**Powered leg exoskeleton for load-carrying research**

**Who and why**
- A research laboratory studies how powered help at the legs lets people walk, squat and rise with a heavy back load.
- It needs a wearable leg exoskeleton that passes the load to the floor, adds torque, and can be opened, adjusted and repaired between sessions.
- Ten a year. A premium product, but so short a run cannot carry large one-off costs.

**Load and assistance**
- Back load of 25 kg, its centre up to 150 mm behind the hip joint.
- At each powered joint: 20 N m sustained, 50 N m for short efforts, speeds up to 350 degrees a second.
- 3.5 hours at 60 W average, from a 47 V battery that it carries.

**Fit and movement**
- Hip to knee 400 to 450 mm; knee to ankle 420 to 450 mm; settings no coarser than 15 mm.
- Hips up to 320 mm across.
- Hip: 95 degrees forward, 15 back. Knee: straight to 105 degrees.
- Legs can also spread and turn, and feet can tilt, as in normal walking.

**Limits**
- No wider than 620 mm when standing, for doorways.
- No more than 15 kg without the load.
- Indoors, dry, 10 to 35 °C.

**Safety**
- No drive may force a knee past straight.
- The wearer can reach a stop that cuts all drives.
- With the power off, the wearer can still move the legs.
- No finger traps at the hips.

**Measurement**
- Angle of every powered joint, load in each shank, and foot contact.

---

**What the load does to the frame**

1. **Load cases.** 25 kg is about 250 N. With its centre 150 mm behind the hips, and about 5.5 kg of back frame there too, each hip must hold (250 + 54) × 0.15 / 2 = 23 N m. Standing on one leg is worse for the structure. The leg's line is 205 mm from the middle, so load and back frame give 30.5 × 9.81 × 0.205 = 61 N m, and the lifted leg, about 6.5 kg, adds 6.5 × 9.81 × 0.41 = 26 N m. I size for 90 N m across the hip.

2. **A rigid path to the floor.** A soft suit would be lighter, but leaves all 250 N on the wearer's bones. I use a spine, a crossbar behind the pelvis, and a jointed strut outside each leg, ending in a foot plate.

3. **Drive hips and knees.** Driving only the knees saves about 3 kg, but the wearer's trunk must then hold the 23 N m per side. I drive hip flexion and knee, with one drive design used four times. Spreading, leg rotation and three ankle axes per leg stay passive.

**A flat drive beside the joint**

4. **Gear and motor.** A 10 to 1 planetary gear needs 25 / 10 = 2.5 N m from the motor, over three times what a flat 70 mm motor sustains. A strain wave gear of 100 to 1 turns only 3,500 / 100 × 6 = 210 degrees a second. At 50 to 1 the speed is 420, and a size 20 gear is rated 25 N m, 56 peak. The motor's 0.75 N m covers the 0.5 N m needed, with room for losses.

5. **Across the leg, not along it.** A motor lying along the thigh needs a bevel stage and takes length from the adjustment. Gear and motor in line on the joint axis reach 72 mm from the drive's reference plane. Over the screw heads the width is 562 mm.

6. **One bearing carries the joint.** A crossed roller bearing, 40 × 65 × 10, takes load and moment: 360 N + 2 × 90 N m / 0.052 m = 3.8 kN equivalent, against its 10.6 kN rating. Gear and motor see only the joint's torque. The brackets are 7075; a rib 8 mm high stiffens the hip's output bracket, 4 mm the knee's.

7. **Metal ends to the travel.** A lug on the output bracket runs in a groove of the stator bracket, whose ends are the ends of the range: hip 20 back to 110 forward, knee 0 to 120. Software alone could not guarantee the knee. Urethane pads cushion the last 4 degrees. Each joint has its own stator bracket, so the stops cannot be built wrong-handed.

**Hips that give, but not under load**

8. **Spreading.** The leg swings on an 18 mm steel spindle, 10 degrees in and 25 out. A free hinge would drop the pelvis to its stop on one leg; a locked one spoils the gait. The first 5 degrees inward are free, then a horn meets a urethane die spring 47 mm above the axis. At 700 N/mm it gives 27 N m a degree, so 90 N m is held between 8 and 9 degrees. A printed guard covers the closing gap.

9. **Rotation.** The same spindle runs in a sleeve at the thigh's top. Four urethane arcs centre it, at 0.75 N m a degree.

**Legs that fit several people**

10. **Telescoping tubes.** Fixed links would mean a set for every wearer. Outer tubes of 31.75 × 1.4 slide over 28.58 mm inner tubes, with a bolt through a row of holes at 10 mm pitch. The thigh sets from 395 to 455 mm and the shank from 400 to 460. The plain outer tube sees 90,000 / 970 mm³ = 93 MPa on one leg; 6061-T6 yields near 275.

11. **Ankle and foot.** Flexion and inversion turn on 10 mm shoulder screws in lined bushes, centred by cellular urethane plugs. The foot plate is 3 mm 7075 on a 4 mm rubber sole, with straps and a heel cup. Cut off close to the foot bracket, both would end 9 mm inside the leg's line, and only the wearer's own weight would hold the plate flat. So beside the ankle they reach 15 mm past that line. A leg that leans out 15 degrees, the ankle's limit, brings its thrust to the floor 45 × tan 15° = 12 mm past it, still on the sole.

**Back frame, power and signals**

12. **Frame.** The crossbar is 30 × 2.5 tube, the spine 25 × 25 × 2. Both hip drives at peak bend the spine with 112 N m: 112,000 / 1,308 mm³ = 86 MPa above the clamp, and at most 107 across the pin's holes inside it. A pelvic plate, back plate and cushions spread that reaction on the wearer.

13. **Electrics.** A clear acrylic box shows the controller and a 13-cell, 234 Wh battery. A driver board sits in each drum, so one bus cable from the box serves each drive. Cables keep to the outside and front of the leg; the knee's sensor lead passes behind the joint. Either contact of the shoulder stop button drops a relay and cuts all four drives.

**Making ten sets a year**
- No mould pays back, so the shapes are cut, turned, milled, rolled, sewn or printed.
- Brackets and hip blocks: milled aluminium, with inside corners that a cutter can reach.
- Gear housings, motor housings, motor plates and sleeves: turned 6061. Hip spindles: turned 42CrMo4, journals ground.
- Tubes: sawn and drilled in jigs.
- Box panes, back plates, cuff bands, foot plates and soles: laser-cut; the bands are then rolled.
- Spine mounts, guards, heel cups and tab covers: PA12, printed in powder.
- Bought: gears, motors, bearings, bushes, seals, battery, connectors, buckles and screws.

**Assembly and service**
1. Press in bushes and seals; bond the stop pads.
2. Fit bearing, hub and output bracket to each stator bracket, then the tubes or the thigh's spindle, while their bolts can be reached.
3. Add gear housing and gear, then the motor as a unit, the encoder magnet, the driver board and its covers.
4. Pin the foot to the shank, join thigh, knee and shank through the collars, and fit the hip's pivot housing with its spindle.
5. Clamp spine to crossbar, fit mounts and box, add hip blocks, bring the legs up from below and bolt them from above.
6. Fit harness and cables; zero the encoders; test the stop.

For service, the driver board pulls off the motor's pins, the magnet's cup unscrews, and the motor lifts off over the encoder rod.

**Check against the brief**
The model that follows still lacks the changes called for below; the load carrier, the knee relays, the softer knee pads, the shank gauges, the covers for the hips' slots and the laboratory's answer on mass hold up its release.
- Back load 25 kg: missed as built, since there is no shelf or hook for it. Tubes, spine and hip bearing hold it statically by calculation; fatigue at the holes of tubes and spine is to be tested. The hip spindles see 90,000 / 532 mm³ = 169 MPa at their undercut, before its notch effect, so their fatigue is to be tested. The box starts 154 mm behind the hips, so a load centred at 150 must hang beside or above it. A load carrier must be added to the spine; its fixing and mass have to be worked out.
- Torque and speed: met at 47 V, 25 and 56 N m, 420 degrees a second. With the battery nearly empty, at 39 V, the speed falls to about 420 × 39 / 47 = 349, just short of 350, so the drivers must weaken the motors' field there, to be tested. In a deep squat, with the load leaned forward over the hips, each knee needs 125 N × 0.45 m = 56 N m for the load alone, so the wearer carries the rest.
- Running time: met on paper with a new battery, 234 / 60 = 3.9 hours against 3.5. Once it holds less than 60 × 3.5 = 210 Wh, it must be replaced.
- Leg lengths: met, in 10 mm steps. Below 420 mm the upper shank collar presses on the calf strap's edge.
- Hip width: met, about 350 mm between the guards. It does not adjust.
- Hip and knee range: met, but for the last 4 degrees to a straight knee, which are missed as built. They squeeze a pad, up to an estimated 40 N m, so standing quite straight is to be tested. A drive sustains only 25, so that end needs a softer pad; the blow that then reaches the metal has to be worked out.
- Spreading, turning and tilting: met by the passive axes for spreading, 25 degrees out and 10 in, and for the feet, which tilt 35 up or down and 15 to either side. The hips turn 30 out but only 5 in; that and comfort are to be tested, and if 5 is too little, the hip sleeves need longer slots.
- Width: met, 562 mm. The deeper covers at the knees may add up to (620 - 562) / 2 = 29 mm a side.
- Mass: missed. I budgeted 16 kg, and the pieces as sized add up to about 18.4. Leaving out both hip drives would still give 18.4 - 3 = 15.4 kg, so I ask the laboratory: can it accept 18.4, plus what the changes here add?
- Indoor use: motor heating at 35 °C to be tested; thermistors cut the current back.
- Knee past straight: met by metal stops at the drive's peak, 56,000 / 40.5 = 1,383 N on a lug of 9 × 14 mm, or 11 MPa in shear. A full-speed run-away may make the gear ratchet, and it must then be inspected; the lug's stress in that blow has to be worked out.
- Reachable stop: met, on the left shoulder strap.
- Moving unpowered: missed in a squat under load, else to be tested. There are no brakes, so a power cut or a pressed stop in a squat leaves the load to the wearer. Each knee motor needs a normally closed relay that shorts it through resistors when its drive loses power, so that the knee sinks slowly, and a hand switch to open that short, since drag that bears 56 N m in a squat would hold back a step as hard. The resistors have to be sized, the motor cover deepened to hold it all, and a stop pressed in mid-stride tested; the drive must not start with the switch open.
- Finger traps at the hips: missed as drawn; the guards cover horn and buffer, but the slots in which the hips' cross pins swing are open, with gaps up to 14 mm long and 8 high beside the pins, and need a cover.
- Measurement: met for joint angles, by encoders in all four drives, and for foot contact, by three sensors under each foot. Shank load is missed as drawn, since the gauges on each shank's bracket feel bending as well as thrust, and 360 N over its 700 mm² or so strains it by only 7 millionths. They must move to a thinner section, such as the plain shank tube's 133 mm², in a bridge that cancels bending; its layout has to be worked out, then tested.
- Cost: not costed.

design.py (build123d, millimetres) builds the pieces and their assembly, and ends with product, the parts list, where each made piece names the folder of its shop programs. Its other words: bodies: what moves as one, the first standing still; joins: how the copies of a body hold; joints: a tree, each at 0 in the pose drawn; stops: copies that meet at the end of a range; couples: gears, screws, belts and cables; springs: their two ends; cables: drawn only; order: each copy with the way it comes from, and how far; show: about six seconds of the product at work; bends: pressed aside as the other moves; carries: the load of its use; yearly: how many are made in a year; spec: the ratings, loads, sizes and flows of such a product; drives: what moves each axis; tools: tool points with their payload; balances: it walks, flies, swims or balances; unit: two parts of one bought reducer or screw. Part 1 of 4:

FILE: design.py
"""Powered lower-limb exoskeleton: four strain wave drives at hips and knees, ten passive axes, back frame and harness."""
import functools
import math

from build123d import *


# ---- Stance
LEG_X = 205
HIP_Z, KNEE_Z, ANKLE_Z = 920, 495, 75
ANKLE_DROP = 30  # flexion axis to inversion axis
BAR_Y, BAR_Z = -130, 967  # crossbar
ABDUCTION, HIP_FLEXION, HIP_ROTATION, KNEE_FLEXION = (-10, 25), (-20, 110), (-5, 30), (0, 120)
ANKLE_ROTATION, ANKLE_FLEXION, ANKLE_INVERSION = 20, 35, 15  # each way

# ---- Metric screws
PITCH = {2.5: 0.45, 3: 0.5, 4: 0.7, 5: 0.8, 6: 1, 8: 1.25}
TAP_DRILL = {2.5: 2.05, 3: 2.5, 4: 3.3, 5: 4.2, 6: 5, 8: 6.8}
CLEAR = {2.5: 2.9, 3: 3.4, 4: 4.5, 5: 5.5, 6: 6.6, 8: 9}
CLOSE = {4: 4.3, 5: 5.3, 8: 8.4}  # close clearance holes
TIGHT = 0.02  # a reamed hole under its dowel
BOND = 0.2  # play of a bonded tube: a glue line of 0.1
CAP_HEAD = {2.5: (4.5, 2), 3: (5.5, 2.5), 4: (7, 3), 5: (8.5, 4), 6: (10, 5), 8: (13, 6)}  # ISO 4762: head, key
BUTTON_HEAD = {3: (5.7, 2), 4: (7.6, 2.5), 5: (9.5, 3), 6: (10.5, 4), 8: (14, 5)}  # ISO 7380: head, key
LOCK_NUT = {6: (10, 5.2, 7), 8: (13, 6.8, 9.2)}  # ISO 7040: across flats, hexagon, height
SUNK_HEAD = {4: (9, 2.5), 6: (13.4, 4)}  # ISO 10642: head, key
WASHER, BIG_WASHER = (4.3, 9, 0.8), (6.4, 12, 1.6)  # ISO 7089 M4 and M6
TAPPING_HOLES = (2.7, 4)  # 3.5 screw in nylon: core, clearance
DRILL_POINT = 140
LEAD = 0.5  # lead-in of seats and spigots

# Tapped holes: size and depth of thread
HOUSING_THREAD, CUP_THREAD, OUTPUT_THREAD, SPLINE_THREAD, MOTOR_THREAD, COVER_THREAD, PLATE_THREAD = (3, 7.5), (3, 7), (4, 8.4), (3, 5.5), (3, 7), (2.5, 5.6), (2.5, 4.5)
SPINDLE_THREAD, CUFF_THREAD, BLOCK_THREAD, CLAMP_THREAD, BOX_THREAD, BELT_THREAD, LID_THREAD = (6, 13.5), (4, 8.1), (8, 15), (6, 14), (5, 8.5), (4, 8), (3, 9)
CLIP_THREAD, FOOT_THREAD, GUARD_THREAD = (3, 5), (5, 10.2), (3, 7)

# ---- Drive. z runs outward, x toward a bracket's socket
DRUM_D, MOTOR_D, OUTPUT_D = 95, 80, 93
OUTPUT_Z, STATOR_Z, SOCKET_Z = (-24, -16), (-15, 16), -3
BOSS_X, NECK_X, NECK_R, FOOT_X, BOSS_W, BOSS_TOP, BOSS_R = 49, 58, 8.5, 76, 38, STATOR_Z[1], 14
SOCKET_D, SOCKET_DEEP, SOCKET_BOLT_X = 31.95, 25, 63
RING_D, RING_OD, RING_Z, RING_PITCH, ROLLER_D = 40, 65, (-10, 0), 52, 3.8  # crossed roller bearing 40 x 65 x 10
RING_LIP_D, RING_HUB_D, RING_PILOT_TOP, STATOR_ROOM_D = 58, 48, 3, 82
OUTPUT_SEAL, SEAL_SHOULDER_D = (RING_HUB_D, RING_LIP_D, 4), 56  # shuts the gear's grease in, behind the bearing
NIP = 0.03  # hub and gear housing clamp the bearing's rings by so much; their tool offsets follow each bearing's measured width
# End stops: a lug of the output bracket runs in a groove, whose metal ends are the ends of the range, so that no drive can force a knee past straight
# Over the last 4 degrees the lug squeezes a urethane pad, which takes 1.4 J and ends at 40 N m; the drivers brake ahead of the pads
STOP_R, STOP_W, STOP_GROOVE, STOP_CORNER = 40.5, 9, (10, 13.5), 3.1  # groove: width, depth
LUG_HALF, LUG_TOP, LUG_CORNER = 10, -2, 2.7  # half the lug in degrees
PAD_ANGLE, PAD_STROKE, STOP_PAD_T, PAD_POCKET = 14, 4, 10, 10.5  # degrees behind and ahead of the metal end; depth of the pad's pocket
STATOR_HOLES = (8, 18)  # lighten the ring opposite the groove: count, pitch in degrees
HIP_SWEEP, KNEE_SWEEP = (270 + HIP_FLEXION[0], 270 + HIP_FLEXION[1]), (-KNEE_FLEXION[1], -KNEE_FLEXION[0])  # of the lug, in the right leg's stator brackets
# Adduction: the first 5 degrees are free, and bring the feet together; then a buffer takes 27 N m a degree, and carries the back load on one leg at 9 degrees
ADDUCTION_FREE, BUFFER, BUFFER_X, BUFFER_Y = 5, (10.5, 25, 20), 7, -63  # the buffer's free face from the leg's line
BUFFER_SEAT, BUFFER_EAR = (25.5, 3), (15, 16)  # ear: radius, thickness
HORN, HORN_R, HORN_LEAN_FROM = (61, 7), 10, 28  # on the hip's stator bracket: reach, thickness at the tip; its face leans, and meets the buffer squarely
# Finger guard: a hood about the abduction axis, in which the horn swings; its end wall and sleeve close it round the buffer
GUARD_R, GUARD_LIP, GUARD_WALL, GUARD_PLAY, GUARD_SWEEP = 62.5, (24, 33, 38), 1.6, 1.5, 28  # inside; lower edge over the boss, the neck and the horn's root; degrees inward
GUARD_END, GUARD_SLEEVE, GUARD_FLANGE, GUARD_SCREWS = 13, 29, 2.5, (21.5, 9)  # screws: behind the buffer's axis, above and below it
CLIP, CLIP_BOSS, CLIP_RIM_Z = (6.25, 8, 1), (53.5, 13, 45), 9.5  # P-clips: screw to the cable's side, width, strip; x, y and angle on the boss
# An output bracket carries the moment of one-legged stance across its plate, 90 N m at the hip and 50 at the knee: a rib runs from hub to boss, and both have round roots
HIP_RIB, KNEE_RIB, RIB_R, OUTPUT_ROOT = 8, 4, 21, 3  # heights; radius round the hub
OUTPUT_RELIEF, RELIEF_ANGLES = (27.5, 43, 5), (62, 150)  # a lightening pocket either side of the lug: radii, depth
OUTPUT_SCREWS, OUTPUT_SINK, PILOT_D = (15.5, 8, 22.5), (8, 7), 16  # a circle of screws is (radius, count, first angle)
HOUSING_SCREWS, FLUTE_W, FLUTE_FLOOR = (44.3, 8, 22.5), 6.4, 20
SPLINE_D, SPLINE_W, SPLINE_Z, SPLINE_SCREWS, GEAR_PD, RATIO = 70, 7.5, 24, (31, 12, 0), 50.8, 50  # strain wave cup set 20
CUP_Z, CUP_BOSS, CUP_SCREWS, CUP_WASHER_T, WAVE_HUB, WAVE_SET_Z = 2.7, (32, 4.3), (12, 8, 0), 2, (20.9, 12.2), 9.85
SHIM_T = 0.1  # friction shim under the cup: its eight M3 hold 200 N m with it, 50 without
GEAR_TOP, MOTOR_FLANGE_T, MOTOR_SCREWS = 47, 2.5, (44.3, 4, 45)
PLATE_Z, PLATE_SCREWS, NOSE_D, NOSE_TOP = (35.5, 38), (37, 4, 0), 25, 54.5
ROTOR_BEARING, BEARING_Z, SEAL, SEAL_Z, SNAP_Z = (10, 19, 5), (41.5, 48.5), (12, 19, 3), 37, 40.4
STACK_D, STACK_BORE, STACK_L, STACK_Z, END_TURNS, MAGNET_RING = 70, 51, 10, 45, 5, (40, 49.8, 14)  # frameless motor 70 x 10
SLOTS, POLES = 18, 20
STATOR_KEY, KEYWAY, KEY_Z = (2, 6), (2.05, 1.2), 53  # a dowel in the housing's wall clocks the stator, and with it the pins that plug into the board, to 0.1 degree
PIN_R, PHASE_PINS, HEAT_PINS = 29.9, ((160, 180, 200), 2, 3), ((80, 100), 1, 1.8)  # the winding and its thermistor plug into the board: angles, pin, socket
SHAFT_D, SHAFT_BORE, SHAFT_Z, SHAFT_FLAT = 9, 4, (22, 59.5), 4
SPACER_L, TRACK, TRACK_Z = 2, (26, 36, 1.5), 60.7  # spacers lie between the bearings' inner rings and under the rotor hub, so that no press force goes through the balls
ROD_D, ROD_HOLE, ROD_Z, MAGNET, MAGNET_Z = 2.97, 3, (-2, 55.5), (6, 1.5), 60.8
ROD_THREAD, ROD_RELIEF, MAGNET_HEX = (2.5, 4.8), (1.9, 1.1), 8  # the magnet's cup unscrews, and the motor lifts off over the rod
ROD_BUSH, ROD_BUSH_Z = (3, 6, 4), 50.5  # guides the rod, and shuts the hollow shaft against grease
O_RING, O_RING_Z = (78.5, 1), 43
BOARD_Z, BOARD_T, COVER_TOP, COVER_SCREWS, COVER_NOTCH = 64, 1.6, 72, (37.5, 4, 45), (5.4, 2.6)
TAB_END, TAB_W, TAB_RELIEF = 68, 34, 1
HOOD_TOP, HOOD_ROOM, HOOD_PINS = 70, (66.5, 28), (16, 2.9)  # the cover's hood on the tab: its room's end and width; length and depth over the pins
BUS_AT, CAPACITOR_AT, SENSOR_AT = (58, -10.5), (58, 1.5), (58.5, 11.5)  # under the board's tab; the bus plug's latch faces the tab's free side
# A cover closes the tab from the inner side. It is deep over capacitor and sensor plug, and shallow beside them, so that a thumb reaches the bus plug's latch
TAB_WALL, TAB_PLAY, TAB_FLOORS, TAB_STEP_Y, TAB_SCREW_AT, TAB_EAR = 1.5, 0.5, (45.5, 55), -3.5, (52, 23), 8
TAB_POST, LATCH_SLOT = 1.6, (4.4, 5)  # two posts keep the sensor plug home; slot: width, height
RUBBER_GROMMET_HOLE = 5  # hole in the panel
RUBBER_GROMMET_T = 1.5  # panel thickness
RUBBER_GROMMET_BORE = 3  # bore, for the cable
RUBBER_GROMMET_OD = 8  # flange diameter
RUBBER_GROMMET_F = 1.5  # flange thickness, each side
RUBBER_GROMMET_H = 4.5  # height over all
RUBBER_GROMMET_SKIN = 0  # skin that closes the bore at the outer face, 0 if open
BUS_D, LEAD_D, GAUGE_X = 5.5, 3, 66  # bus cable; sensor lead; strain gauges on the shank's bracket
GAUGE, GAUGE_COVER, JUNCTION, JUNCTION_Z, ANKLE_TIE_Z, LEAD_ANGLE = (10, 6, 0.5), (16, 11, 2.5), (10, 26), 385, 175, 50  # on the shank's front

# ---- Swivels. z runs from the bracket's foot into the sleeve
JOURNAL_D, BUSH, NECK_D, NECK_L, CROSS_PIN = 18, (18, 20, 12, 26), 26, 9, (6, 36)
SLEEVE_D, SLEEVE_RIM, SLEEVE_FLANGE, SLEEVE_END, SLEEVE_SCREW, SLEEVE_SCREW_Z, SLEEVE_FIT = 38, 0.5, 12, 56, 4, 33, 28.75
BUSH_SEAT, RECESS_D, NOTCH_FLOOR, JOURNAL_END, END_CAP = NECK_L + 1, 27, 8.5, SLEEVE_END + 1.1, (26, 4.5)
UNDERCUT = (1.2, 0.2, 2.5)  # DIN 509 E at the shoulder of the hips' journals: radius, depth, width
# Each hip swivel is centred by four arcs of urethane between its cross pin and two webs of the sleeve: 0.75 N m a degree either way, so that the drive's peak just brings it to the outer stop
HIP_PIN, HIP_PIN_AT = (6, 45), 90  # the pin lies fore and aft, where the spindle's neck is least bent
HIP_HEAD_D, SPRING_R, SPRING_SECTION = 46, 17, (5.5, 8)
SPRING_ROOM, SPRING_WEB, SPRING_WEB_AT, SPRING_PRELOAD = (40, 2.1), 3, 56, 0.3  # room: diameter, corners; web: thickness, degrees from the pin

# ---- Links: telescoping tubes, 1 1/4 and 1 1/8 inch; the collars can close 0.6, and take up their 0.37 of play
TUBE_D, INNER_D, TUBE_WALL, TUBE_SLIT = 31.75, 28.58, 1.4, (2, 30)
INNER_WALL = 3.2  # 53 MPa at the holes' edges at rated torque; they run fore and aft, as the back load's moment across the leg is the greater
THIGH_COLLARS, SHANK_COLLARS = (745, 655), (345, 305)
INNER_FIRST, ADJUST_D = 37, 6.1  # holes are counted from the inner tube's top
# Length, wall and row of holes. At the longest setting 58 still lies in the lower tube, whose slit faces inward, away from where the inner tube's end bears
THIGH_INNER, SHANK_INNER = (205, INNER_WALL, range(97, 158, 10)), (165, 2.1, range(57, 118, 10))
INNER_NOTCH = (8, 16)  # at the shortest setting the thigh's tube passes the knee's socket bolt
COLLAR_D, COLLAR_H, COLLAR_BORE, COLLAR_LUG, COLLAR_SLIT, PINCH_X = 40, 20, 31.8, (34, 18), 2, 27
CABLE_EYE, EYE_MOUTH, CUFF_SCREW_Y = (16.5, 20, 8, 12), 6, 15  # x, y, hole, ear; a cable is laid in with its plugs on
# Cuffs: a rolled band behind the limb
THIGH_CUFF, CALF_CUFF = (176, 6, 80), (132, 5, 60)  # width across the limb, band's thickness, pad's height
CUFF_W, CUFF_FLAT, CUFF_BACK, CUFF_ENDS, CUFF_PAD_T = 56, 44, 8, (30, 45), 6  # straights at the collar and behind the limb; degrees of the rear and the front end
STRAP_RING, RING_ANGLE, STRAP_LAPS = (18, 56, 4), 228, (17, 75)  # ring: pitches of its bars, wire; degrees of the sewn and the hook-and-loop lap
TAIL = (25, 185, 251, -5)  # width, length, angle, top above the cuff's middle
WEB_W, WEB_NARROW, WEB_T, WEB_BEND = 50, 25, 1.5, 2.3

# ---- Ankle and foot
FORK_TOP, FORK_ROOT, FORK_W, FORK_R, FORK_GAP = 27, 13, 30, 12, 16.2
FORK_L, FORK_CORNER, FORK_LEDGE, CRADLE_R, FORK_BAR = 49, 5, 1, 13, 55  # a fork's ledges meet the slopes of the cradle under it, and end the swing
TONGUE_T, TONGUE_R, WING, WING_FILLET, PIVOT_D, PIVOT_BUSH = 14, 9, (23, -2, 4), 4.2, 10, (10, 12, 7, 18)  # wing: reach, top, tip's thickness
# Each hinge is centred by two plugs of cellular urethane that press on its wings, one either side of the pivot: 0.2 N m a degree, and squeezed to half at most
PLUG_D, PLUG_HOLE, PLUG_ARM, FLEXION_SEAT, INVERSION_SEAT, FLEXION_PRELOAD, INVERSION_PRELOAD = 12, 12.2, 16.5, 11, 2, 3, 2
SOLE_T, FOOT_T, INSOLE_T, FOOT_MID = 4, 3, 2, 128
SOLE_REACH = 15  # of plate and sole past the leg's line, so that its thrust lands on the sole, even with the ankle at its inversion stop
BASE_X, BASE_L, BASE_H, BASE_SCREW_Y, CRADLE_HALF = (-29, -11), 48, 15, 16, 18  # foot bracket's base, from the inversion axis
HEEL_Y, HEEL_R, HEEL_WALL, HEEL_H, HEEL_BAND, HEEL_POSTS = -26, 47, 3.5, 35, 21, (47.5, (205, 270, 335))
TOE_Y, FOOT_HALF = 205, 60
INSTEP, TOE_LOOP, LOOP_HALF = (60, 95, 42, 35), (140, 58, 32, 12), 52  # straps: y, height, corner radius, lap down the side
SENSORS, FOOT_SOCKET, FOOT_SOCKET_AT, FOOT_PLUG = ((0, -30), (-26, 100), (26, 100)), (12, 14, 10), (56, 34), (10, 24)

# ---- Back frame
BAR_D, BAR_WALL, BAR_HALF = 30, 2.5, 258
BLOCK_X, BLOCK_W, BLOCK_R, BLOCK_BOLTS, BLOCK_DOWEL = (182, 278), 46, (18, 8), (19, 41), -9  # bolts and dowel from the leg's line
BLOCK_BORE, BLOCK_SINK, BLOCK_PIN, BAR_PLUG_L = (BAR_D + BOND, 92), (15, 4.5), (6, 12), 44
BLOCK_HOLES, BLOCK_HOLES_DEEP = (9, 16), (85, 38)  # lighten the lower corners from the inner end, the front one up to the ear: diameter, offset
GUSSET_Z, GUSSET_X, CAP_ROOM_D = (39, 69), 50, 28
SPINE_W, SPINE_WALL, SPINE_Z, SPINE_CAP = 25, 2, (BAR_Z + 17, 1348), (31, 44, 4)
CLAMP_W, CLAMP_Z, CLAMP_T, CLAMP_GAP, CLAMP_SCREWS, CLAMP_SINK = 54, (-32, 58), 24, 0.5, (19.5, 23.5), (11, 6.5)
CLAMP_PIN, CLAMP_PIN_DEEP, CLAMP_PIN_Z, BOX_SCREW_Z, BELT_SCREW_Z = (6, 40), 20.3, (0, 40), 51, (10, 36)
MOUNT, MOUNT_Z, MOUNT_SCREWS, MOUNT_WINDOW, MOUNT_FLANGE, KNOB_RISE = (58, 72), (1138, 1229), (21.5, 27), (20, 16), 8.5, 10
SPINE_HOLES = (MOUNT_Z[0] + KNOB_RISE, *(MOUNT_Z[1] + KNOB_RISE + 15 * k for k in (-1, 0, 1, 2)))
FRAME_REAR, FRAME_FRONT = BAR_Y - CLAMP_T, BAR_Y + CLAMP_T

# ---- Clear box
BOX_W, BOX_H, BOX_DEEP, BOX_Z, PANE, SIDE_T = 176, 200, 92, 1005, 3, 6
BOX_HOLE, BOX_BUSH, BOX_RUBBER = 8, (7, 14, 1, 4.25), 1.5  # the screws clamp bushes (stem, flange, its thickness, stem's length), and only rubber presses on the acrylic
SHELF_Z, LID_SCREW_Z, BATTERY, STRAP_GAP = 1051, 85, (155, 75, 45), 2
SHELF_WINDOWS, PELVIC_WINDOWS = (46, 52, 50), (64, 50, 56)  # a pair in each, to lighten it: x, width, height
TIE_X, TIE = 130, (3.6, 1.2)  # cable ties on the crossbar: width, thickness
SWITCH_AT, SWITCH_HOLE, CHARGE_AT = (-200, 1126), (14, 29), (-215, 1185)
CONTROL, CONTROL_Y, CONTROL_NOTCH, STANDOFF = (160, 87), -201, (58, 7), 8
CONTROL_SCREWS = ((47.5, 9), (-47.5, 9), (74, -37.5), (-74, -37.5), (27, -22))
DRIVE_OUTLETS, STOP_OUTLET, BRAKE_OUTLET = [(x, 3) for x in (38, 57, -38, -57)], (-73.5, 2), (73.5, 1)  # x and columns of pins; they are plugged from outside, through the box's wall
OUTLETS, OUTLET_OVERHANG, OUTLET_WINDOW = [*DRIVE_OUTLETS, STOP_OUTLET, BRAKE_OUTLET], 3, (1.2, 15)  # window: play, height
OUTLET_PINS, OUTLET_PEGS = (16.65, 4.2, 5.5, 1.8), (6.6, 3)  # Mini-Fit Jr right-angle header: behind its face, pitches, hole
POWER_PINS, POWER_AT = (7.2, 4.5), ((58, -38.5), (16, -38.5))  # XT60 of battery and main switch: pitch, hole
RELAY, RELAYS_AT = (15.2, 26.4, 29.5), ((-3, -27), (-21, -27))
RESISTOR, RESISTOR_Z, RESISTOR_PITCH = (22, 66, 11), 1064, 57  # brake resistor, on the spine, which takes its heat

# ---- Harness
BACK_PLATE, BACK_RIVETS, RIVET_GRIP = (90, 1095, 1278, 2), [(x, z) for z in (1200, 1232, 1264) for x in (37, -37)], 5.5  # the rivets draw their washers into the panel
PANEL_T, PANEL_Z, PANEL_HALF, LUMBAR_H = 5, (1040, 1280), 135, 84
PELVIC_PLATE, CUSHION_T, CUSHION_Z = (92, 3), 10, (1087, 1233)  # they spread the hip drives' reaction, and cover every rivet and screw
CHEST, WAIST = (1160, 165, 125, 60), (BAR_Z + 23, 172, 120, 70)  # height, half width, front, corner radius
STRAP_FOOT, STRAP_LEAN, SHOULDER_R, SHOULDER_FALL, SHOULDER_PAD = (75, 1245), 14, 70, 50, (62, 5)
BUCKLE_BAR, BUCKLE_LOOP, BUCKLE_RISE = 36.5, 4.4, 56
ADJUSTER_Y, ADJUSTER_BAR, TAIL_ANGLE = 12, 15, 75  # a ladder lock under each arm sets the chest between 820 and 1160; the tails here and on the waist belt lie round the front corners
POD, POD_SCREW_X, POD_RISE, POD_GRIP, POD_LEAD_Z = (38, 42), 32, -18, 1.1, 5  # it squeezes the webbing to POD_GRIP

UP, DOWN = (Align.CENTER, Align.CENTER, Align.MIN), (Align.CENTER, Align.CENTER, Align.MAX)
SIDES = (1, -1)


# ---------------------------------------------------------------- helpers
def polar(radius, angle):
    return radius * math.cos(math.radians(angle)), radius * math.sin(math.radians(angle))


def circle_of(pattern, z=0):
    radius, count, first = pattern
    return [(*polar(radius, first + 360 * k / count), z) for k in range(count)]


def facing(way, *points):
    """Places on a face whose outward normal is way."""
    return Locations(*[Plane(p, z_dir=way).location for p in points])


def bore(d, depth, lead=0):
    Cylinder(d / 2, depth, align=DOWN, mode=Mode.SUBTRACT)
    if lead:
        Cone(d / 2, d / 2 + lead, lead, align=DOWN, mode=Mode.SUBTRACT)


def drilled(d, depth):
    bore(d, depth)
    with Locations((0, 0, -depth)):
        Cone(0, d / 2, d / 2 / math.tan(math.radians(DRILL_POINT / 2)), align=DOWN, mode=Mode.SUBTRACT)


def tap_drill_depth(m, depth):
    return round(depth + 2.2 * PITCH[m], 1)


def tapped(m, depth):
    drilled(TAP_DRILL[m], tap_drill_depth(m, depth))
    bore(m, depth)


def corners(profile):
    """The points of a turned profile; a third number chamfers that corner."""
    points = []
    for k, (r, z, *size) in enumerate(profile):
        here = Vector(r, z)
        ends = [here + (Vector(*profile[j % len(profile)][:2]) - here).normalized() * size[0] for j in (k - 1, k + 1)] if size else [here]
        points += [(round(p.X, 4), round(p.Y, 4)) for p in ends]
    return points


def half_section(profile):
    with BuildSketch(Plane.XZ) as sketch:
        with BuildLine():
            Polyline(*corners(profile), close=True)
        make_face()
    return sketch.sketch


def arc_slot(radius, start, end, width, z):
    with BuildSketch(Plane.XY.offset(z)) as sketch:
        SlotArc(Edge.make_circle(radius, start_angle=start, end_angle=end), width)
    return sketch.sketch


def sector(radius, width, start, end, z=0, corner=0):
    """A length of a round track, between two radial faces."""
    radii = (radius + width / 2, radius - width / 2)
    with BuildSketch(Plane.XY.offset(z)) as sketch:
        Circle(radii[0])
        Circle(radii[1], mode=Mode.SUBTRACT)
        Polygon((0, 0), *[polar(2 * radii[0], a) for a in (start, (start + end) / 2, end)], align=None, mode=Mode.INTERSECT)
        if corner:
            fillet([sketch.vertices().sort_by_distance(polar(r, a))[0] for r in radii for a in (start, end)], corner)
    return sketch.sketch


def mirrored(part):
    with BuildPart() as other:
        add(mirror(part, Plane.XZ, mode=Mode.PRIVATE))
    return other.part


def walk(point, heading, steps):
    """Poses along a strap: a step is a length, or (angle to the left, radius)."""
    poses = [(Vector(point), heading)]
    for step in steps:
        p, h = poses[-1]
        if isinstance(step, tuple):
            turn = math.copysign(90, step[0])
            poses.append((p + Vector(polar(step[1], h + turn)) + Vector(polar(step[1], h - turn + step[0])), h + step[0]))
        else:
            poses.append((p + Vector(polar(step, h)), h))
    return poses


def both_ways(point, heading, back, on):
    """The run of a strap that is laid out backward and forward from a point on one of its straights."""
    start, away = walk(point, heading + 180, back)[-1]
    return start, away + 180, [(-s[0], s[1]) if isinstance(s, tuple) else s for s in back[:0:-1]] + [back[0] + on[0], *on[1:]]


def strap_edge(run, thick):
    """A strap seen edge on."""
    point, heading, steps = run
    poses = walk(point, heading, steps)
    beside = lambda pose, side: pose[0] + Vector(polar(side * thick / 2, pose[1] + 90))
    with BuildSketch() as sketch:
        with BuildLine():
            for a, b, step in zip(poses, poses[1:], steps):
                for side in SIDES:
                    if isinstance(step, tuple):
                        ThreePointArc(beside(a, side), beside(walk(*a, [(step[0] / 2, step[1])])[-1], side), beside(b, side))
                    else:
                        Line(beside(a, side), beside(b, side))
            for end in (poses[0], poses[-1]):
                Line(beside(end, 1), beside(end, -1))
        make_face()
    return sketch.sketch


def make_strap(run, width, thick=WEB_T):
    with BuildPart() as strap:
        extrude(strap_edge(run, thick), amount=width / 2, both=True)
    return strap.part


def make_turned(profile):
    with BuildPart() as piece:
        revolve(half_section(profile), Axis.Z)
    return piece.part


def make_ring(inside, outside, height, z=0):
    with BuildPart() as ring:
        with BuildSketch(Plane.XY.offset(z)):
            Circle(outside / 2)
            Circle(inside / 2, mode=Mode.SUBTRACT)
        extrude(amount=height)
    return ring.part


# ---------------------------------------------------------------- drive: made pieces
def bracket_outline(d, z):
    """A disc that tapers to the neck."""
    corner = Vector(NECK_X - 4, BOSS_W / 2)
    touch = polar(d / 2, math.degrees(math.atan2(corner.Y, corner.X) + math.acos(d / 2 / corner.length)))
    with BuildSketch() as sketch:
        Circle(d / 2)
        half = [touch, (corner.X, corner.Y), (NECK_X, corner.Y)]
        Polygon(*[(x, -y) for x, y in half], *half[::-1], align=None)
        fillet([sketch.vertices().sort_by_distance((corner.X, side * corner.Y))[0] for side in SIDES], NECK_R)
    return Pos(0, 0, z) * sketch.sketch


def bracket_boss(low):
    high = BOSS_TOP
    with BuildPart() as boss:
        with BuildSketch(Plane.YZ.offset(BOSS_X)):
            with Locations((0, (low + high) / 2)):
                Rectangle(BOSS_W, high - low)
        extrude(amount=NECK_X - BOSS_X)
        with BuildSketch(Plane.YZ.offset(NECK_X)):
            with Locations((0, (low + high) / 2)):
                RectangleRounded(BOSS_W, high - low, BOSS_R)
        extrude(amount=FOOT_X - NECK_X)
    return boss.part


def horn_face(height):
    """z of the horn's face, so far above the abduction axis."""
    lean = math.radians(ADDUCTION_FREE)
    return SOCKET_Z + (BUFFER_X - height * math.sin(lean)) / math.cos(lean)


def bracket_horn():
    """Stands up from the hip's boss, and presses the buffer as the leg swings in."""
    (reach, tip), low, face = HORN, OUTPUT_Z[0], horn_face(HORN_LEAN_FROM)
    with BuildPart() as horn:
        with BuildSketch(Plane.XY.offset(low)) as plan:
            add(bracket_outline(DRUM_D, 0))
            with Locations((BOSS_X, 0)):
                Rectangle(FOOT_X - BOSS_X, reach, align=(Align.MIN, Align.MAX))
            fillet(plan.vertices().sort_by_distance((BOSS_X, -BOSS_W / 2 - 4))[0], NECK_R)
            fillet(plan.vertices().group_by(Axis.Y)[0], HORN_R)
        extrude(amount=face - low)
        with Locations((BOSS_X, 0, STATOR_Z[0])):
            Box(2 * DRUM_D, 2 * DRUM_D, DRUM_D, align=(Align.MAX, Align.CENTER, Align.MAX), mode=Mode.SUBTRACT)
        with BuildSketch(Plane.YZ.offset(BOSS_X)):
            Polygon((-reach, low), (-BOSS_W / 2, low), (-reach, horn_face(reach) - tip), align=None)
            Polygon((-reach, face), (-reach, horn_face(reach)), (-HORN_LEAN_FROM, face), align=None)
        extrude(amount=FOOT_X - BOSS_X, mode=Mode.SUBTRACT)
    return horn.part


def cut_socket(low):
    with facing((1, 0, 0), (FOOT_X, 0, SOCKET_Z)):
        bore(SOCKET_D, SOCKET_DEEP, LEAD)
    with Locations((SOCKET_BOLT_X, 0, BOSS_TOP)):
        bore(CLEAR[5], BOSS_TOP - SOCKET_Z)
        bore(5, BOSS_TOP - low)


def stator_holes(sweep):
    count, pitch = STATOR_HOLES
    return [(*polar(STOP_R, sum(sweep) / 2 + 180 + pitch * (k - (count - 1) / 2)), STATOR_Z[0]) for k in range(count)]


def stator_bracket(sweep, *extras):
    """Each joint has a bracket of its own, so that its stops cannot be built the wrong way round."""
    (low, high), (width, depth), beyond = STATOR_Z, STOP_GROOVE, LUG_HALF + PAD_ANGLE
    with BuildPart() as bracket:
        extrude(bracket_outline(DRUM_D, low), amount=high - low)
        add([bracket_boss(OUTPUT_Z[0]), *extras])
        cut_socket(OUTPUT_Z[0])
        with Locations((0, 0, high)):
            bore(STATOR_ROOM_D, high - RING_PILOT_TOP)
            bore(SEAL_SHOULDER_D, high - low)
        with Locations((0, 0, RING_PILOT_TOP)):
            bore(RING_OD, RING_PILOT_TOP - RING_Z[0], LEAD)
        with facing((0, 0, -1), (0, 0, low)):
            bore(*OUTPUT_SEAL[1:], LEAD)
        extrude(arc_slot(STOP_R, sweep[0] - beyond, sweep[1] + beyond, width, low), amount=PAD_POCKET, mode=Mode.SUBTRACT)
        extrude(sector(STOP_R, width, sweep[0] - LUG_HALF, sweep[1] + LUG_HALF, low, STOP_CORNER), amount=depth, mode=Mode.SUBTRACT)
        with facing((0, 0, -1), *stator_holes(sweep)):
            bore(width, depth)
        with Locations(*circle_of(HOUSING_SCREWS, high)):
            tapped(*HOUSING_THREAD)
        with Locations((*CLIP_BOSS[:2], BOSS_TOP)):
            tapped(*CLIP_THREAD)
    return bracket.part


def make_right_hip_stator_bracket():
    with BuildPart() as bracket:
        add(stator_bracket(HIP_SWEEP, bracket_horn()))
        with facing((0, -1, 0), (0, -DRUM_D / 2, CLIP_RIM_Z)):
            bore(CLIP_THREAD[0], (DRUM_D - STATOR_ROOM_D) / 2 + 1)
    return bracket.part


def make_left_hip_stator_bracket():
    return mirrored(make_right_hip_stator_bracket())


def make_right_knee_stator_bracket():
    return stator_bracket(KNEE_SWEEP)


def make_left_knee_stator_bracket():
    return mirrored(make_right_knee_stator_bracket())


def output_bracket(rib):
    (low, high), r, (inside, outside, deep), (start, end) = OUTPUT_Z, RING_HUB_D / 2, OUTPUT_RELIEF, RELIEF_ANGLES
    under = low - rib
    with BuildPart() as bracket:
        with BuildSketch(Plane.XZ) as side_view:
            Polygon((-OUTPUT_D, low), (NECK_X, low), (NECK_X, BOSS_TOP), (BOSS_X, BOSS_TOP), (BOSS_X, high), (-OUTPUT_D, high), align=None)
            fillet(side_view.vertices().sort_by_distance((BOSS_X, high))[0], OUTPUT_ROOT)
        extrude(amount=OUTPUT_D, both=True)
        extrude(bracket_outline(OUTPUT_D, low), amount=BOSS_TOP - low, mode=Mode.INTERSECT)
        add(bracket_boss(under))
        with BuildSketch(Plane.XY.offset(under)):
            Circle(RIB_R)
            Polygon((0, -RIB_R), (BOSS_X, -BOSS_W / 2), (BOSS_X, BOSS_W / 2), (0, RIB_R), align=None)
        extrude(amount=rib)
        cut_socket(under)
        revolve(half_section([(0, high), (r, high), (r, RING_Z[0], LEAD), (0, RING_Z[0])]), Axis.Z)  # presses the bearing's inner ring; the seal runs on it
        fillet(bracket.edges().filter_by(GeomType.CIRCLE).filter_by(lambda edge: edge.radius == r).sort_by(Axis.Z)[0], OUTPUT_ROOT)
        for angles in ((start, end), (360 - end, 360 - start)):
            extrude(arc_slot((inside + outside) / 2, *angles, outside - inside, high), amount=-deep, mode=Mode.SUBTRACT)
        extrude(sector(STOP_R, STOP_W, 180 - LUG_HALF, 180 + LUG_HALF, high, LUG_CORNER), amount=LUG_TOP - high)
        with Locations((0, 0, RING_Z[0])):
            bore(PILOT_D, RING_Z[0] - under, LEAD)
        with facing((0, 0, -1), *circle_of(OUTPUT_SCREWS, under)):
            bore(CLEAR[4], RING_Z[0] - under)
            bore(OUTPUT_SINK[0], OUTPUT_SINK[1] + rib)
    return bracket.part


def make_output_bracket():
    return output_bracket(HIP_RIB)


KNEE_CLIP_HOLES = [(CLIP_BOSS[0], side * CLIP_BOSS[1], BOSS_TOP) for side in SIDES]  # one for each leg


def make_knee_output_bracket():
    with BuildPart() as bracket:
        add(output_bracket(KNEE_RIB))
        with Locations(*KNEE_CLIP_HOLES):
            tapped(*CLIP_THREAD)
    return bracket.part


CUP_SEAT = CUP_Z - SHIM_T
OUTPUT_HUB = [(0, -14), (PILOT_D / 2 - 0.01, -14, LEAD), (PILOT_D / 2 - 0.01, RING_Z[0]), (RING_D / 2, RING_Z[0], LEAD), (RING_D / 2, RING_Z[1] - NIP),
              (RING_HUB_D / 2, RING_Z[1] - NIP), (RING_HUB_D / 2, CUP_Z - 0.7), (CUP_BOSS[0] / 2, CUP_Z - 0.7), (CUP_BOSS[0] / 2, CUP_SEAT), (PILOT_D / 2 - 0.01, CUP_SEAT), (PILOT_D / 2 - 0.01, 6, LEAD), (0, 6)]


def make_output_hub():
    with BuildPart() as hub:
        revolve(half_section(OUTPUT_HUB), Axis.Z)
        with Locations((0, 0, OUTPUT_HUB[-1][1])):
            bore(ROD_HOLE, OUTPUT_HUB[-1][1] - ROD_Z[0])
        with Locations(*circle_of(CUP_SCREWS, CUP_SEAT)):
            tapped(*CUP_THREAD)
        with facing((0, 0, -1), *circle_of(OUTPUT_SCREWS, RING_Z[0])):
            tapped(*OUTPUT_THREAD)
    return hub.part


GEAR_HOUSING = [(RING_LIP_D / 2, RING_Z[1] - NIP), (RING_OD / 2 - 0.01, RING_Z[1] - NIP, LEAD), (RING_OD / 2 - 0.01, STATOR_Z[1]), (DRUM_D / 2, STATOR_Z[1], LEAD), (DRUM_D / 2, GEAR_TOP, LEAD),
                (MOTOR_D / 2, GEAR_TOP, 0.8), (MOTOR_D / 2, SPLINE_Z + 3), (SPLINE_D / 2, SPLINE_Z + 3, LEAD), (SPLINE_D / 2, SPLINE_Z), (GEAR_PD / 2 + 1.1, SPLINE_Z), (GEAR_PD / 2 + 1.1, 13), (RING_LIP_D / 2, 10.5)]


def make_gear_housing():
    with BuildPart() as housing:
        revolve(half_section(GEAR_HOUSING), Axis.Z)
        with BuildSketch(Plane.XY.offset(FLUTE_FLOOR)):
            with PolarLocations(HOUSING_SCREWS[0] + 3, *HOUSING_SCREWS[1:]):
                SlotCenterToCenter(6, FLUTE_W)
        extrude(amount=GEAR_TOP - FLUTE_FLOOR, mode=Mode.SUBTRACT)
        with Locations(*circle_of(HOUSING_SCREWS, FLUTE_FLOOR)):
            bore(CLEAR[3], FLUTE_FLOOR - STATOR_Z[1])
        with Locations(*circle_of(SPLINE_SCREWS, SPLINE_Z)):
            tapped(*SPLINE_THREAD)
        with Locations(*circle_of(MOTOR_SCREWS, GEAR_TOP)):
            tapped(*MOTOR_THREAD)
    return housing.part


def cup_disc(thick):
    with BuildPart() as washer:
        with BuildSketch():
            Circle(CUP_BOSS[0] / 2)
            Circle(PILOT_D / 2, mode=Mode.SUBTRACT)
            with Locations(*circle_of(CUP_SCREWS)):
                Circle(CLEAR[3] / 2, mode=Mode.SUBTRACT)
        extrude(amount=thick)
    return washer.part


def make_cup_washer():
    return cup_disc(CUP_WASHER_T)


BEARING_TOP = BEARING_Z[1] + ROTOR_BEARING[2]
ROTOR_WEB_Z = BEARING_TOP + SPACER_L
SEAT_R = ROTOR_BEARING[1] / 2
MOTOR_PLATE = [(11.5, PLATE_Z[0]), (MOTOR_D / 2 - 0.3, PLATE_Z[0], 0.3), (MOTOR_D / 2 - 0.3, PLATE_Z[1]), (STACK_D / 2 - 1.01, PLATE_Z[1]), (STACK_D / 2 - 1.01, PLATE_Z[1] + 1, 0.3), (NOSE_D / 2, PLATE_Z[1] + 1),
               (NOSE_D / 2, NOSE_TOP, LEAD), (SEAT_R - 1.2, NOSE_TOP), (SEAT_R - 1.2, BEARING_TOP), (SEAT_R, BEARING_TOP), (SEAT_R, SEAL_Z, 0.4), (11.5, SEAL_Z)]
SNAP_GROOVE = (20, 1.1)


def make_motor_plate():
    with BuildPart() as plate:
        revolve(half_section(MOTOR_PLATE), Axis.Z)
        with Locations((0, 0, SNAP_Z + SNAP_GROOVE[1])):
            bore(*SNAP_GROOVE)
        with Locations(*circle_of(PLATE_SCREWS, PLATE_Z[1])):
            bore(CLEAR[2.5], PLATE_Z[1] - PLATE_Z[0])
    return plate.part


# The spigot has play, so that the motor is centred on the turning wave generator before its screws are drawn tight.
MOTOR_HOUSING = [(STACK_D / 2 - 1, PLATE_Z[1], 0.3), (MOTOR_D / 2 - 0.05, PLATE_Z[1], LEAD), (MOTOR_D / 2 - 0.05, GEAR_TOP), (DRUM_D / 2, GEAR_TOP, 0.3), (DRUM_D / 2, GEAR_TOP + MOTOR_FLANGE_T, 0.3),
                 (MOTOR_D / 2, GEAR_TOP + MOTOR_FLANGE_T), (MOTOR_D / 2, BOARD_Z, 0.3), (STACK_D / 2 + 0.03, BOARD_Z, 0.3), (STACK_D / 2 + 0.03, STACK_Z), (STACK_D / 2 - 1, STACK_Z)]
O_GROOVE_W = 1.5


def make_motor_housing():
    with BuildPart() as housing:
        revolve(half_section(MOTOR_HOUSING), Axis.Z)
        add(make_ring(O_RING[0], MOTOR_D + 1, O_GROOVE_W, O_RING_Z - O_GROOVE_W / 2), mode=Mode.SUBTRACT)
        with Locations((MOTOR_D / 2, 0, BOARD_Z)):
            Box(MOTOR_D / 2, TAB_W, TAB_RELIEF, align=DOWN, mode=Mode.SUBTRACT)  # clears the tracks of the tab
        with Locations(*circle_of(MOTOR_SCREWS, GEAR_TOP + MOTOR_FLANGE_T)):
            bore(CLEAR[3], MOTOR_FLANGE_T)
        with Locations(*circle_of(COVER_SCREWS, BOARD_Z)):
            tapped(*COVER_THREAD)
        with facing((0, 0, -1), *circle_of(PLATE_SCREWS, PLATE_Z[1])):
            tapped(*PLATE_THREAD)
        with facing((1, 0, 0), (MOTOR_D / 2, 0, KEY_Z)):
            bore(STATOR_KEY[0] - TIGHT, STATOR_KEY[1])
    return housing.part


COVER_LOW = BOARD_Z + BOARD_T
COVER_RIM, COVER_ROOM = 1.5, (STACK_D - 2, COVER_TOP - 1.6)
MOTOR_COVER = [(0, COVER_LOW), (MOTOR_D / 2, COVER_LOW), (MOTOR_D / 2, COVER_TOP, COVER_RIM), (0, COVER_TOP)]
TAB_SCREWS = [(TAB_SCREW_AT[0], side * TAB_SCREW_AT[1]) for side in SIDES]
EAR_CORNER = 3.2


def tab_outline(grow, z=0, side=-TAB_W / 2):
    with BuildSketch(Plane.XY.offset(z)) as sketch:
        with Locations((0, side - grow)):
            RectangleRounded(TAB_END + grow, TAB_W / 2 - side + 2 * grow, 3 + grow, align=Align.MIN)
    return sketch.sketch


def hood_outline(z):
    """Of the hood and of the tab's cover, with the ears of their two screws."""
    half = TAB_W / 2 + TAB_PLAY + TAB_WALL
    with BuildSketch() as sketch:
        Circle(MOTOR_D / 2)
        add(tab_outline(TAB_PLAY + TAB_WALL))
        with Locations((TAB_SCREW_AT[0], 0)):
            SlotCenterToCenter(2 * TAB_SCREW_AT[1], TAB_EAR, rotation=90)
        roots = (math.sqrt(MOTOR_D ** 2 / 4 - half ** 2), TAB_SCREW_AT[0] - TAB_EAR / 2, TAB_SCREW_AT[0] + TAB_EAR / 2)
        fillet([sketch.vertices().sort_by_distance((x, side * half))[0] for x in roots for side in SIDES], EAR_CORNER)
    return Pos(0, 0, z) * sketch.sketch


def make_motor_cover():
    """Its hood backs the board's tab against plugs and knocks, and covers the live pins."""
    end, width = HOOD_ROOM
    with BuildPart() as cover:
        revolve(half_section(MOTOR_COVER), Axis.Z)
        extrude(hood_outline(COVER_LOW), amount=HOOD_TOP - COVER_LOW)
        with facing((0, 0, -1), (0, 0, COVER_LOW)):
            bore(COVER_ROOM[0], COVER_ROOM[1] - COVER_LOW)
        for length, depth in ((end, TAB_RELIEF), HOOD_PINS):
            with BuildSketch(Plane.XY.offset(COVER_LOW)):
                with Locations((end - length / 2, 0)):
                    RectangleRounded(length, width, 3.2)
            extrude(amount=depth, mode=Mode.SUBTRACT)
        with BuildSketch(Plane.XY.offset(COVER_TOP)):
            with PolarLocations(COVER_SCREWS[0] + 3, *COVER_SCREWS[1:]):
                SlotCenterToCenter(6, COVER_NOTCH[0])
        extrude(amount=-COVER_NOTCH[1], mode=Mode.SUBTRACT)
        with Locations(*circle_of(COVER_SCREWS, COVER_TOP)):
            bore(CLEAR[2.5], COVER_TOP - COVER_LOW)
        with Locations(*[(x, y, HOOD_TOP) for x, y in TAB_SCREWS]):
            bore(TAPPING_HOLES[1], HOOD_TOP - COVER_LOW)
    return cover.part


def make_tab_cover():
    """Its open side lies against the drum; the bus socket fills its window."""
    (deep, shallow), (length, width, _, plugged), flange = TAB_FLOORS, SENSOR_PLUG, GEAR_TOP + MOTOR_FLANGE_T + TAB_PLAY
    with BuildPart() as cover:
        extrude(hood_outline(shallow), amount=COVER_LOW - shallow)
        extrude(tab_outline(TAB_PLAY + TAB_WALL, deep, TAB_STEP_Y), amount=shallow - deep)
        extrude(tab_outline(TAB_PLAY, shallow + TAB_WALL), amount=COVER_LOW - shallow, mode=Mode.SUBTRACT)
        extrude(tab_outline(TAB_PLAY, deep + TAB_WALL, TAB_STEP_Y), amount=shallow - deep, mode=Mode.SUBTRACT)
        for d, top in ((MOTOR_D, COVER_LOW), (DRUM_D, flange)):
            with Locations((0, 0, top)):
                bore(d + 2 * TAB_PLAY, top - deep)
        with Locations(*[(SENSOR_AT[0] + side * (length - TAB_POST / 2) / 2, SENSOR_AT[1] - width / 2, deep) for side in SIDES]):
            Box(TAB_POST, TAB_W / 2 + TAB_WALL - SENSOR_AT[1] + width / 2, BOARD_Z - plugged - 0.2 - deep, align=(Align.CENTER, Align.MIN, Align.MIN))
        with Locations((*BUS_AT, shallow)):
            Box(BUS_PLUG[1] + 2 * TAB_PLAY, BUS_PLUG[0] + 2 * TAB_PLAY, TAB_WALL, align=UP, mode=Mode.SUBTRACT)
            Box(LATCH_SLOT[0], TAB_W / 2 + BUS_AT[1] + TAB_PLAY + TAB_WALL / 3, LATCH_SLOT[1], align=(Align.CENTER, Align.MAX, Align.MIN), mode=Mode.SUBTRACT)
        with Locations((*SENSOR_AT, deep + TAB_WALL)):
            bore(RUBBER_GROMMET_HOLE, TAB_WALL)
        with Locations(*[(x, y, COVER_LOW) for x, y in TAB_SCREWS]):
            bore(TAPPING_HOLES[0], COVER_LOW - shallow)
    return cover.part


WAVE_TOP = SPLINE_Z + WAVE_HUB[1]
ROTOR_SHAFT = [(SHAFT_BORE / 2, SHAFT_Z[0]), (SHAFT_D / 2 - 0.005, SHAFT_Z[0], 0.3), (SHAFT_D / 2 - 0.005, WAVE_TOP), (SEAL[0] / 2, WAVE_TOP, LEAD), (SEAL[0] / 2, BEARING_Z[0]), (ROTOR_BEARING[0] / 2, BEARING_Z[0]),
               (ROTOR_BEARING[0] / 2, SHAFT_Z[1], 0.3), (ROD_BUSH[1] / 2, SHAFT_Z[1]), (ROD_BUSH[1] / 2, ROD_BUSH_Z),
               (ROD_BUSH[1] / 2 - 0.1, ROD_BUSH_Z), (ROD_BUSH[1] / 2 - 0.1, ROD_BUSH_Z - 1), (SHAFT_BORE / 2, ROD_BUSH_Z - 1)]
CLIP_GROOVE, FLAT_W = (8.6, 1.1), 4  # DIN 471


def make_rotor_shaft():
    with BuildPart() as shaft:
        revolve(half_section(ROTOR_SHAFT), Axis.Z)
        add(make_ring(CLIP_GROOVE[0], SHAFT_D + 1, CLIP_GROOVE[1], SPLINE_Z - CLIP_GROOVE[1]), mode=Mode.SUBTRACT)
        with Locations((0, 0, SPLINE_Z + WAVE_SET_Z)):
            with PolarLocations(SHAFT_FLAT + 1, 2, -90, 180):
                Box(2, SHAFT_D, FLAT_W, mode=Mode.SUBTRACT)  # flats for the wave generator's set screws
    return shaft.part


ROTOR_Z = STACK_Z + (STACK_L - MAGNET_RING[2]) / 2
ROTOR_HUB = [(ROTOR_BEARING[0] / 2 - 0.02, ROTOR_WEB_Z, 0.3), (17.5, ROTOR_WEB_Z), (17.5, ROTOR_Z), (MAGNET_RING[0] / 2 - 0.015, ROTOR_Z, LEAD), (MAGNET_RING[0] / 2 - 0.015, ROTOR_Z + MAGNET_RING[2]), (21.5, ROTOR_Z + MAGNET_RING[2]),
             (21.5, TRACK_Z, 2), (TRACK[0] / 2 - 0.02, TRACK_Z), (TRACK[0] / 2 - 0.02, TRACK_Z + 1, 0.3), (11, TRACK_Z + 1), (11, SHAFT_Z[1]), (ROTOR_BEARING[0] / 2 - 0.02, SHAFT_Z[1])]
ROTOR_SPACER = [(5.05, BEARING_TOP), (6.4, BEARING_TOP), (6.4, ROTOR_WEB_Z), (5.05, ROTOR_WEB_Z)]
MAGNET_HEAD = (SHAFT_Z[1] + 0.5, MAGNET_Z + MAGNET[1] - 0.1)
MAGNET_CUP = [(ROD_THREAD[0] / 2, ROD_Z[1]), (2.6, ROD_Z[1], 0.3), (2.6, MAGNET_HEAD[0]), (4.5, MAGNET_HEAD[0]), (4.5, MAGNET_HEAD[1]), (MAGNET[0] / 2 + 0.05, MAGNET_HEAD[1]), (MAGNET[0] / 2 + 0.05, MAGNET_Z), (ROD_THREAD[0] / 2, MAGNET_Z)]
ROD_TIP = ROD_Z[1] + ROD_THREAD[1]
ENCODER_ROD = [(0, ROD_Z[0]), (ROD_D / 2, ROD_Z[0]), (ROD_D / 2, ROD_Z[1]), (ROD_THREAD[0] / 2, ROD_Z[1]), (ROD_THREAD[0] / 2, ROD_TIP, 0.3), (0, ROD_TIP)]


def make_rotor_hub():
    return make_turned(ROTOR_HUB)


def make_rotor_spacer():
    return make_turned(ROTOR_SPACER)


def make_magnet_cup():
    with BuildPart() as cup:
        revolve(half_section(MAGNET_CUP), Axis.Z)
        extrude(hexagon(MAGNET_HEX, ROD_Z[1]), amount=MAGNET_HEAD[1] - ROD_Z[1], mode=Mode.INTERSECT)
    return cup.part


def make_encoder_rod():
    with BuildPart() as rod:
        revolve(half_section(ENCODER_ROD), Axis.Z)
        add(make_ring(ROD_RELIEF[0], ROD_HOLE, ROD_RELIEF[1], ROD_Z[1]), mode=Mode.SUBTRACT)
    return rod.part


def make_stop_pad():
    """Origin on the drive's axis. Its round head fills its pocket's end, and its shank has room to swell; it is turned over for the other end."""
    with BuildPart() as pad:
        with BuildSketch():
            add(sector(STOP_R, STOP_W, -PAD_STROKE, PAD_ANGLE))
            with Locations(polar(STOP_R, PAD_ANGLE)):
                Circle(STOP_GROOVE[0] / 2)
        extrude(amount=STOP_PAD_T / 2, both=True)
    return pad.part


def make_driver_board():
    with BuildPart() as board:
        with BuildSketch():
            Circle(MOTOR_D / 2)
            with Locations((TAB_END / 2, 0)):
                RectangleRounded(TAB_END, TAB_W, 3)
            with Locations(*circle_of(COVER_SCREWS)):
                Circle(1.35, mode=Mode.SUBTRACT)
            for angles, _, socket in (PHASE_PINS, HEAT_PINS):
                with Locations(*[polar(PIN_R, a) for a in angles]):
                    Circle(socket / 2 + 0.05, mode=Mode.SUBTRACT)
        extrude(amount=BOARD_T)
    return board.part

# ---------------------------------------------------------------- swivels, links and hips
def journal(start, play=0.03, undercut=False):
    """Profile from the neck's foot to the far end."""
    r, (_, deep, wide) = (JOURNAL_D - play) / 2, UNDERCUT
    root = [(r - deep, NECK_L), (r - deep, NECK_L + wide - deep / math.tan(math.radians(15))), (r, NECK_L + wide)] if undercut else [(r, NECK_L)]
    return [*start, (NECK_D / 2, 0), (NECK_D / 2, NECK_L, 0.3), *root, (r, JOURNAL_END, LEAD), (0, JOURNAL_END)]


SPINDLE_ROOM = (26, -5)  # in the head: diameter, floor; neck and journal are solid
SPINDLE_HEAD = [(0, SPINDLE_ROOM[1]), (SPINDLE_ROOM[0] / 2, SPINDLE_ROOM[1]), (SPINDLE_ROOM[0] / 2, -SOCKET_DEEP), (TUBE_D / 2, -SOCKET_DEEP, LEAD), (TUBE_D / 2, 0)]
HIP_SPINDLE = journal(SPINDLE_HEAD, undercut=True)
FORK_PLAY = 0.06  # hard anodising takes 0.025 of it
FORK_BLANK = journal([(0, -FORK_TOP - FORK_R), (FORK_BAR / 2, -FORK_TOP - FORK_R), (FORK_BAR / 2, 0)], FORK_PLAY)


def cut_spindle_holes():
    with facing((1, 0, 0), (NECK_D / 2, 0, NECK_L / 2)):
        bore(CROSS_PIN[0] - TIGHT, NECK_D)
    with Locations((0, 0, JOURNAL_END)):
        tapped(*SPINDLE_THREAD)


def make_hip_spindle():
    with BuildPart() as spindle:
        revolve(half_section(HIP_SPINDLE), Axis.Z)
        fillet(spindle.edges().filter_by(GeomType.CIRCLE).filter_by_position(Axis.Z, NECK_L, NECK_L).sort_by(SortBy.RADIUS)[0], UNDERCUT[0])
        cut_spindle_holes()
        for way in (polar(1, 0), polar(1, HIP_PIN_AT)):  # the socket bolt takes the first at abduction, the second at the swivel
            with facing((*way, 0), Vector(way) * TUBE_D / 2 + Vector(0, 0, SOCKET_BOLT_X - FOOT_X)):
                bore(CLOSE[5], TUBE_D)
    return spindle.part


def stop_notches(swing, d=SLEEVE_D):
    """The room that the cross pin sweeps."""
    reach, half = d / 2 + 3, CROSS_PIN[0] / 2
    with BuildSketch(Plane.XY.offset(SLEEVE_RIM)) as sketch:
        for turn in (0, 180):
            low, high = swing[0] + turn, swing[1] + turn
            flank = lambda r, a, side: Vector(polar(r, a)) + Vector(polar(half, a + 90 * side))
            Polygon(flank(8, low, -1), flank(reach, low, -1), Vector(polar(reach + 3, (low + high) / 2)), flank(reach, high, 1), flank(8, high, 1), align=None)
    return sketch.sketch


def sleeve_profile(d):
    return [(RECESS_D / 2, SLEEVE_RIM), (d / 2, SLEEVE_RIM, LEAD), (d / 2, SLEEVE_FLANGE, 2), (SLEEVE_FIT / 2, SLEEVE_FLANGE), (SLEEVE_FIT / 2, SLEEVE_END, LEAD),
            (BUSH[1] / 2, SLEEVE_END, 0.8), (BUSH[1] / 2, BUSH_SEAT, 0.8), (RECESS_D / 2, BUSH_SEAT)]


def make_sleeve(swing, d=SLEEVE_D):
    with BuildPart() as sleeve:
        revolve(half_section(sleeve_profile(d)), Axis.Z)
        extrude(stop_notches(swing, d), amount=NOTCH_FLOOR - SLEEVE_RIM, mode=Mode.SUBTRACT)
        with facing((0, 1, 0), (0, SLEEVE_FIT / 2, SLEEVE_SCREW_Z)):
            bore(SLEEVE_SCREW, SLEEVE_FIT)
    return sleeve.part


def make_right_hip_sleeve():
    (d, corner), web = SPRING_ROOM, HIP_PIN_AT + SPRING_WEB_AT
    with BuildPart() as sleeve:
        add(make_sleeve((HIP_PIN_AT - HIP_ROTATION[1], HIP_PIN_AT - HIP_ROTATION[0]), HIP_HEAD_D))
        with BuildSketch(Plane.XY.offset(SLEEVE_RIM)) as rooms:
            Circle(d / 2)
            Rectangle(HIP_HEAD_D, SPRING_WEB, rotation=web, mode=Mode.SUBTRACT)
            fillet([rooms.vertices().sort_by_distance(polar(d / 2, web + turn + side * 5))[0] for turn in (0, 180) for side in SIDES], corner)
        extrude(amount=BUSH_SEAT - SLEEVE_RIM, mode=Mode.SUBTRACT)
    return sleeve.part


def make_swivel_spring(web):
    """From the cross pin, on the x axis, to the web at that angle; it is turned over for the left hip."""
    width, height = SPRING_SECTION
    with BuildPart() as spring:
        with BuildSketch() as plan:
            add(sector(SPRING_R, width, *sorted((0, web))))
            Rectangle(HIP_HEAD_D, HIP_PIN[0] - 2 * SPRING_PRELOAD, mode=Mode.SUBTRACT)
            Rectangle(HIP_HEAD_D, SPRING_WEB, rotation=web, mode=Mode.SUBTRACT)
            fillet(plan.vertices().sort_by_distance(polar(HIP_HEAD_D, web))[0], SPRING_ROOM[1])
        extrude(amount=height / 2, both=True)
    return spring.part


def make_long_swivel_spring():
    return make_swivel_spring(SPRING_WEB_AT - 180)


def make_short_swivel_spring():
    return make_swivel_spring(SPRING_WEB_AT)


def make_left_hip_sleeve():
    return mirrored(make_right_hip_sleeve())


def make_ankle_sleeve():
    return make_sleeve((-ANKLE_ROTATION, ANKLE_ROTATION))


CAP_SINK_D = SUNK_HEAD[6][0]
SPINDLE_CAP = [(CLEAR[6] / 2, 0), (END_CAP[0] / 2, 0, 0.3), (END_CAP[0] / 2, END_CAP[1], LEAD), (CAP_SINK_D / 2, END_CAP[1]), (CLEAR[6] / 2, END_CAP[1] - (CAP_SINK_D - CLEAR[6]) / 2)]


def make_spindle_cap():
    return make_turned(SPINDLE_CAP)


# Each outer tube runs from z = 0 to its collar: (world height of z = 0, way up or down, collar's height, ends on a sleeve)
TUBES = {"Upper thigh tube": (HIP_Z - FOOT_X - SLEEVE_FLANGE, -1, THIGH_COLLARS[0], True), "Lower thigh tube": (KNEE_Z + FOOT_X - SOCKET_DEEP, 1, THIGH_COLLARS[1], False),
         "Upper shank tube": (KNEE_Z - FOOT_X + SOCKET_DEEP, -1, SHANK_COLLARS[0], False), "Lower shank tube": (ANKLE_Z + FORK_TOP + SLEEVE_FLANGE, 1, SHANK_COLLARS[1], True)}


def tube_length(name):
    return abs(TUBES[name][2] - TUBES[name][0]) + COLLAR_H / 2


def tube_holes(name):
    """(way in, height, diameter) of each cross hole."""
    way = (0, 1, 0) if name == "Upper thigh tube" else (1, 0, 0)
    height, screw = (SLEEVE_SCREW_Z - SLEEVE_FLANGE, SLEEVE_SCREW) if TUBES[name][3] else (SOCKET_BOLT_X - FOOT_X + SOCKET_DEEP, 5)
    return [(way, height, CLOSE[screw]), ((0, 1, 0), tube_length(name) - COLLAR_H / 2, ADJUST_D)]


def make_link_tube(name):
    length = tube_length(name)
    with BuildPart() as tube:
        add(make_ring(TUBE_D - 2 * TUBE_WALL, TUBE_D, length))
        for way, z, d in tube_holes(name):
            with facing(way, Vector(way) * TUBE_D / 2 + Vector(0, 0, z)):
                bore(d, TUBE_D)
        with BuildSketch(Plane.YZ):
            with Locations((0, length)):
                SlotOverall(2 * TUBE_SLIT[1], TUBE_SLIT[0], rotation=90)
        extrude(amount=TUBE_D, mode=Mode.SUBTRACT)
    return tube.part


def make_upper_thigh_tube():
    return make_link_tube("Upper thigh tube")


def make_lower_thigh_tube():
    return make_link_tube("Lower thigh tube")


def make_upper_shank_tube():
    return make_link_tube("Upper shank tube")


def make_lower_shank_tube():
    return make_link_tube("Lower shank tube")


def sliding_tube(length, wall, holes):
    with BuildPart() as tube:
        add(make_ring(INNER_D - 2 * wall, INNER_D, length))
        with facing((0, 1, 0), *[(0, INNER_D / 2, z) for z in (INNER_FIRST, *holes)]):
            bore(ADJUST_D, INNER_D)
    return tube.part


def make_inner_tube():
    with BuildPart() as tube:
        add(sliding_tube(*THIGH_INNER))
        with BuildSketch(Plane.YZ):
            with Locations((0, THIGH_INNER[0])):
                SlotOverall(2 * INNER_NOTCH[1], INNER_NOTCH[0], rotation=90)
        extrude(amount=INNER_D, both=True, mode=Mode.SUBTRACT)
    return tube.part


def make_shank_inner_tube():
    return sliding_tube(*SHANK_INNER)
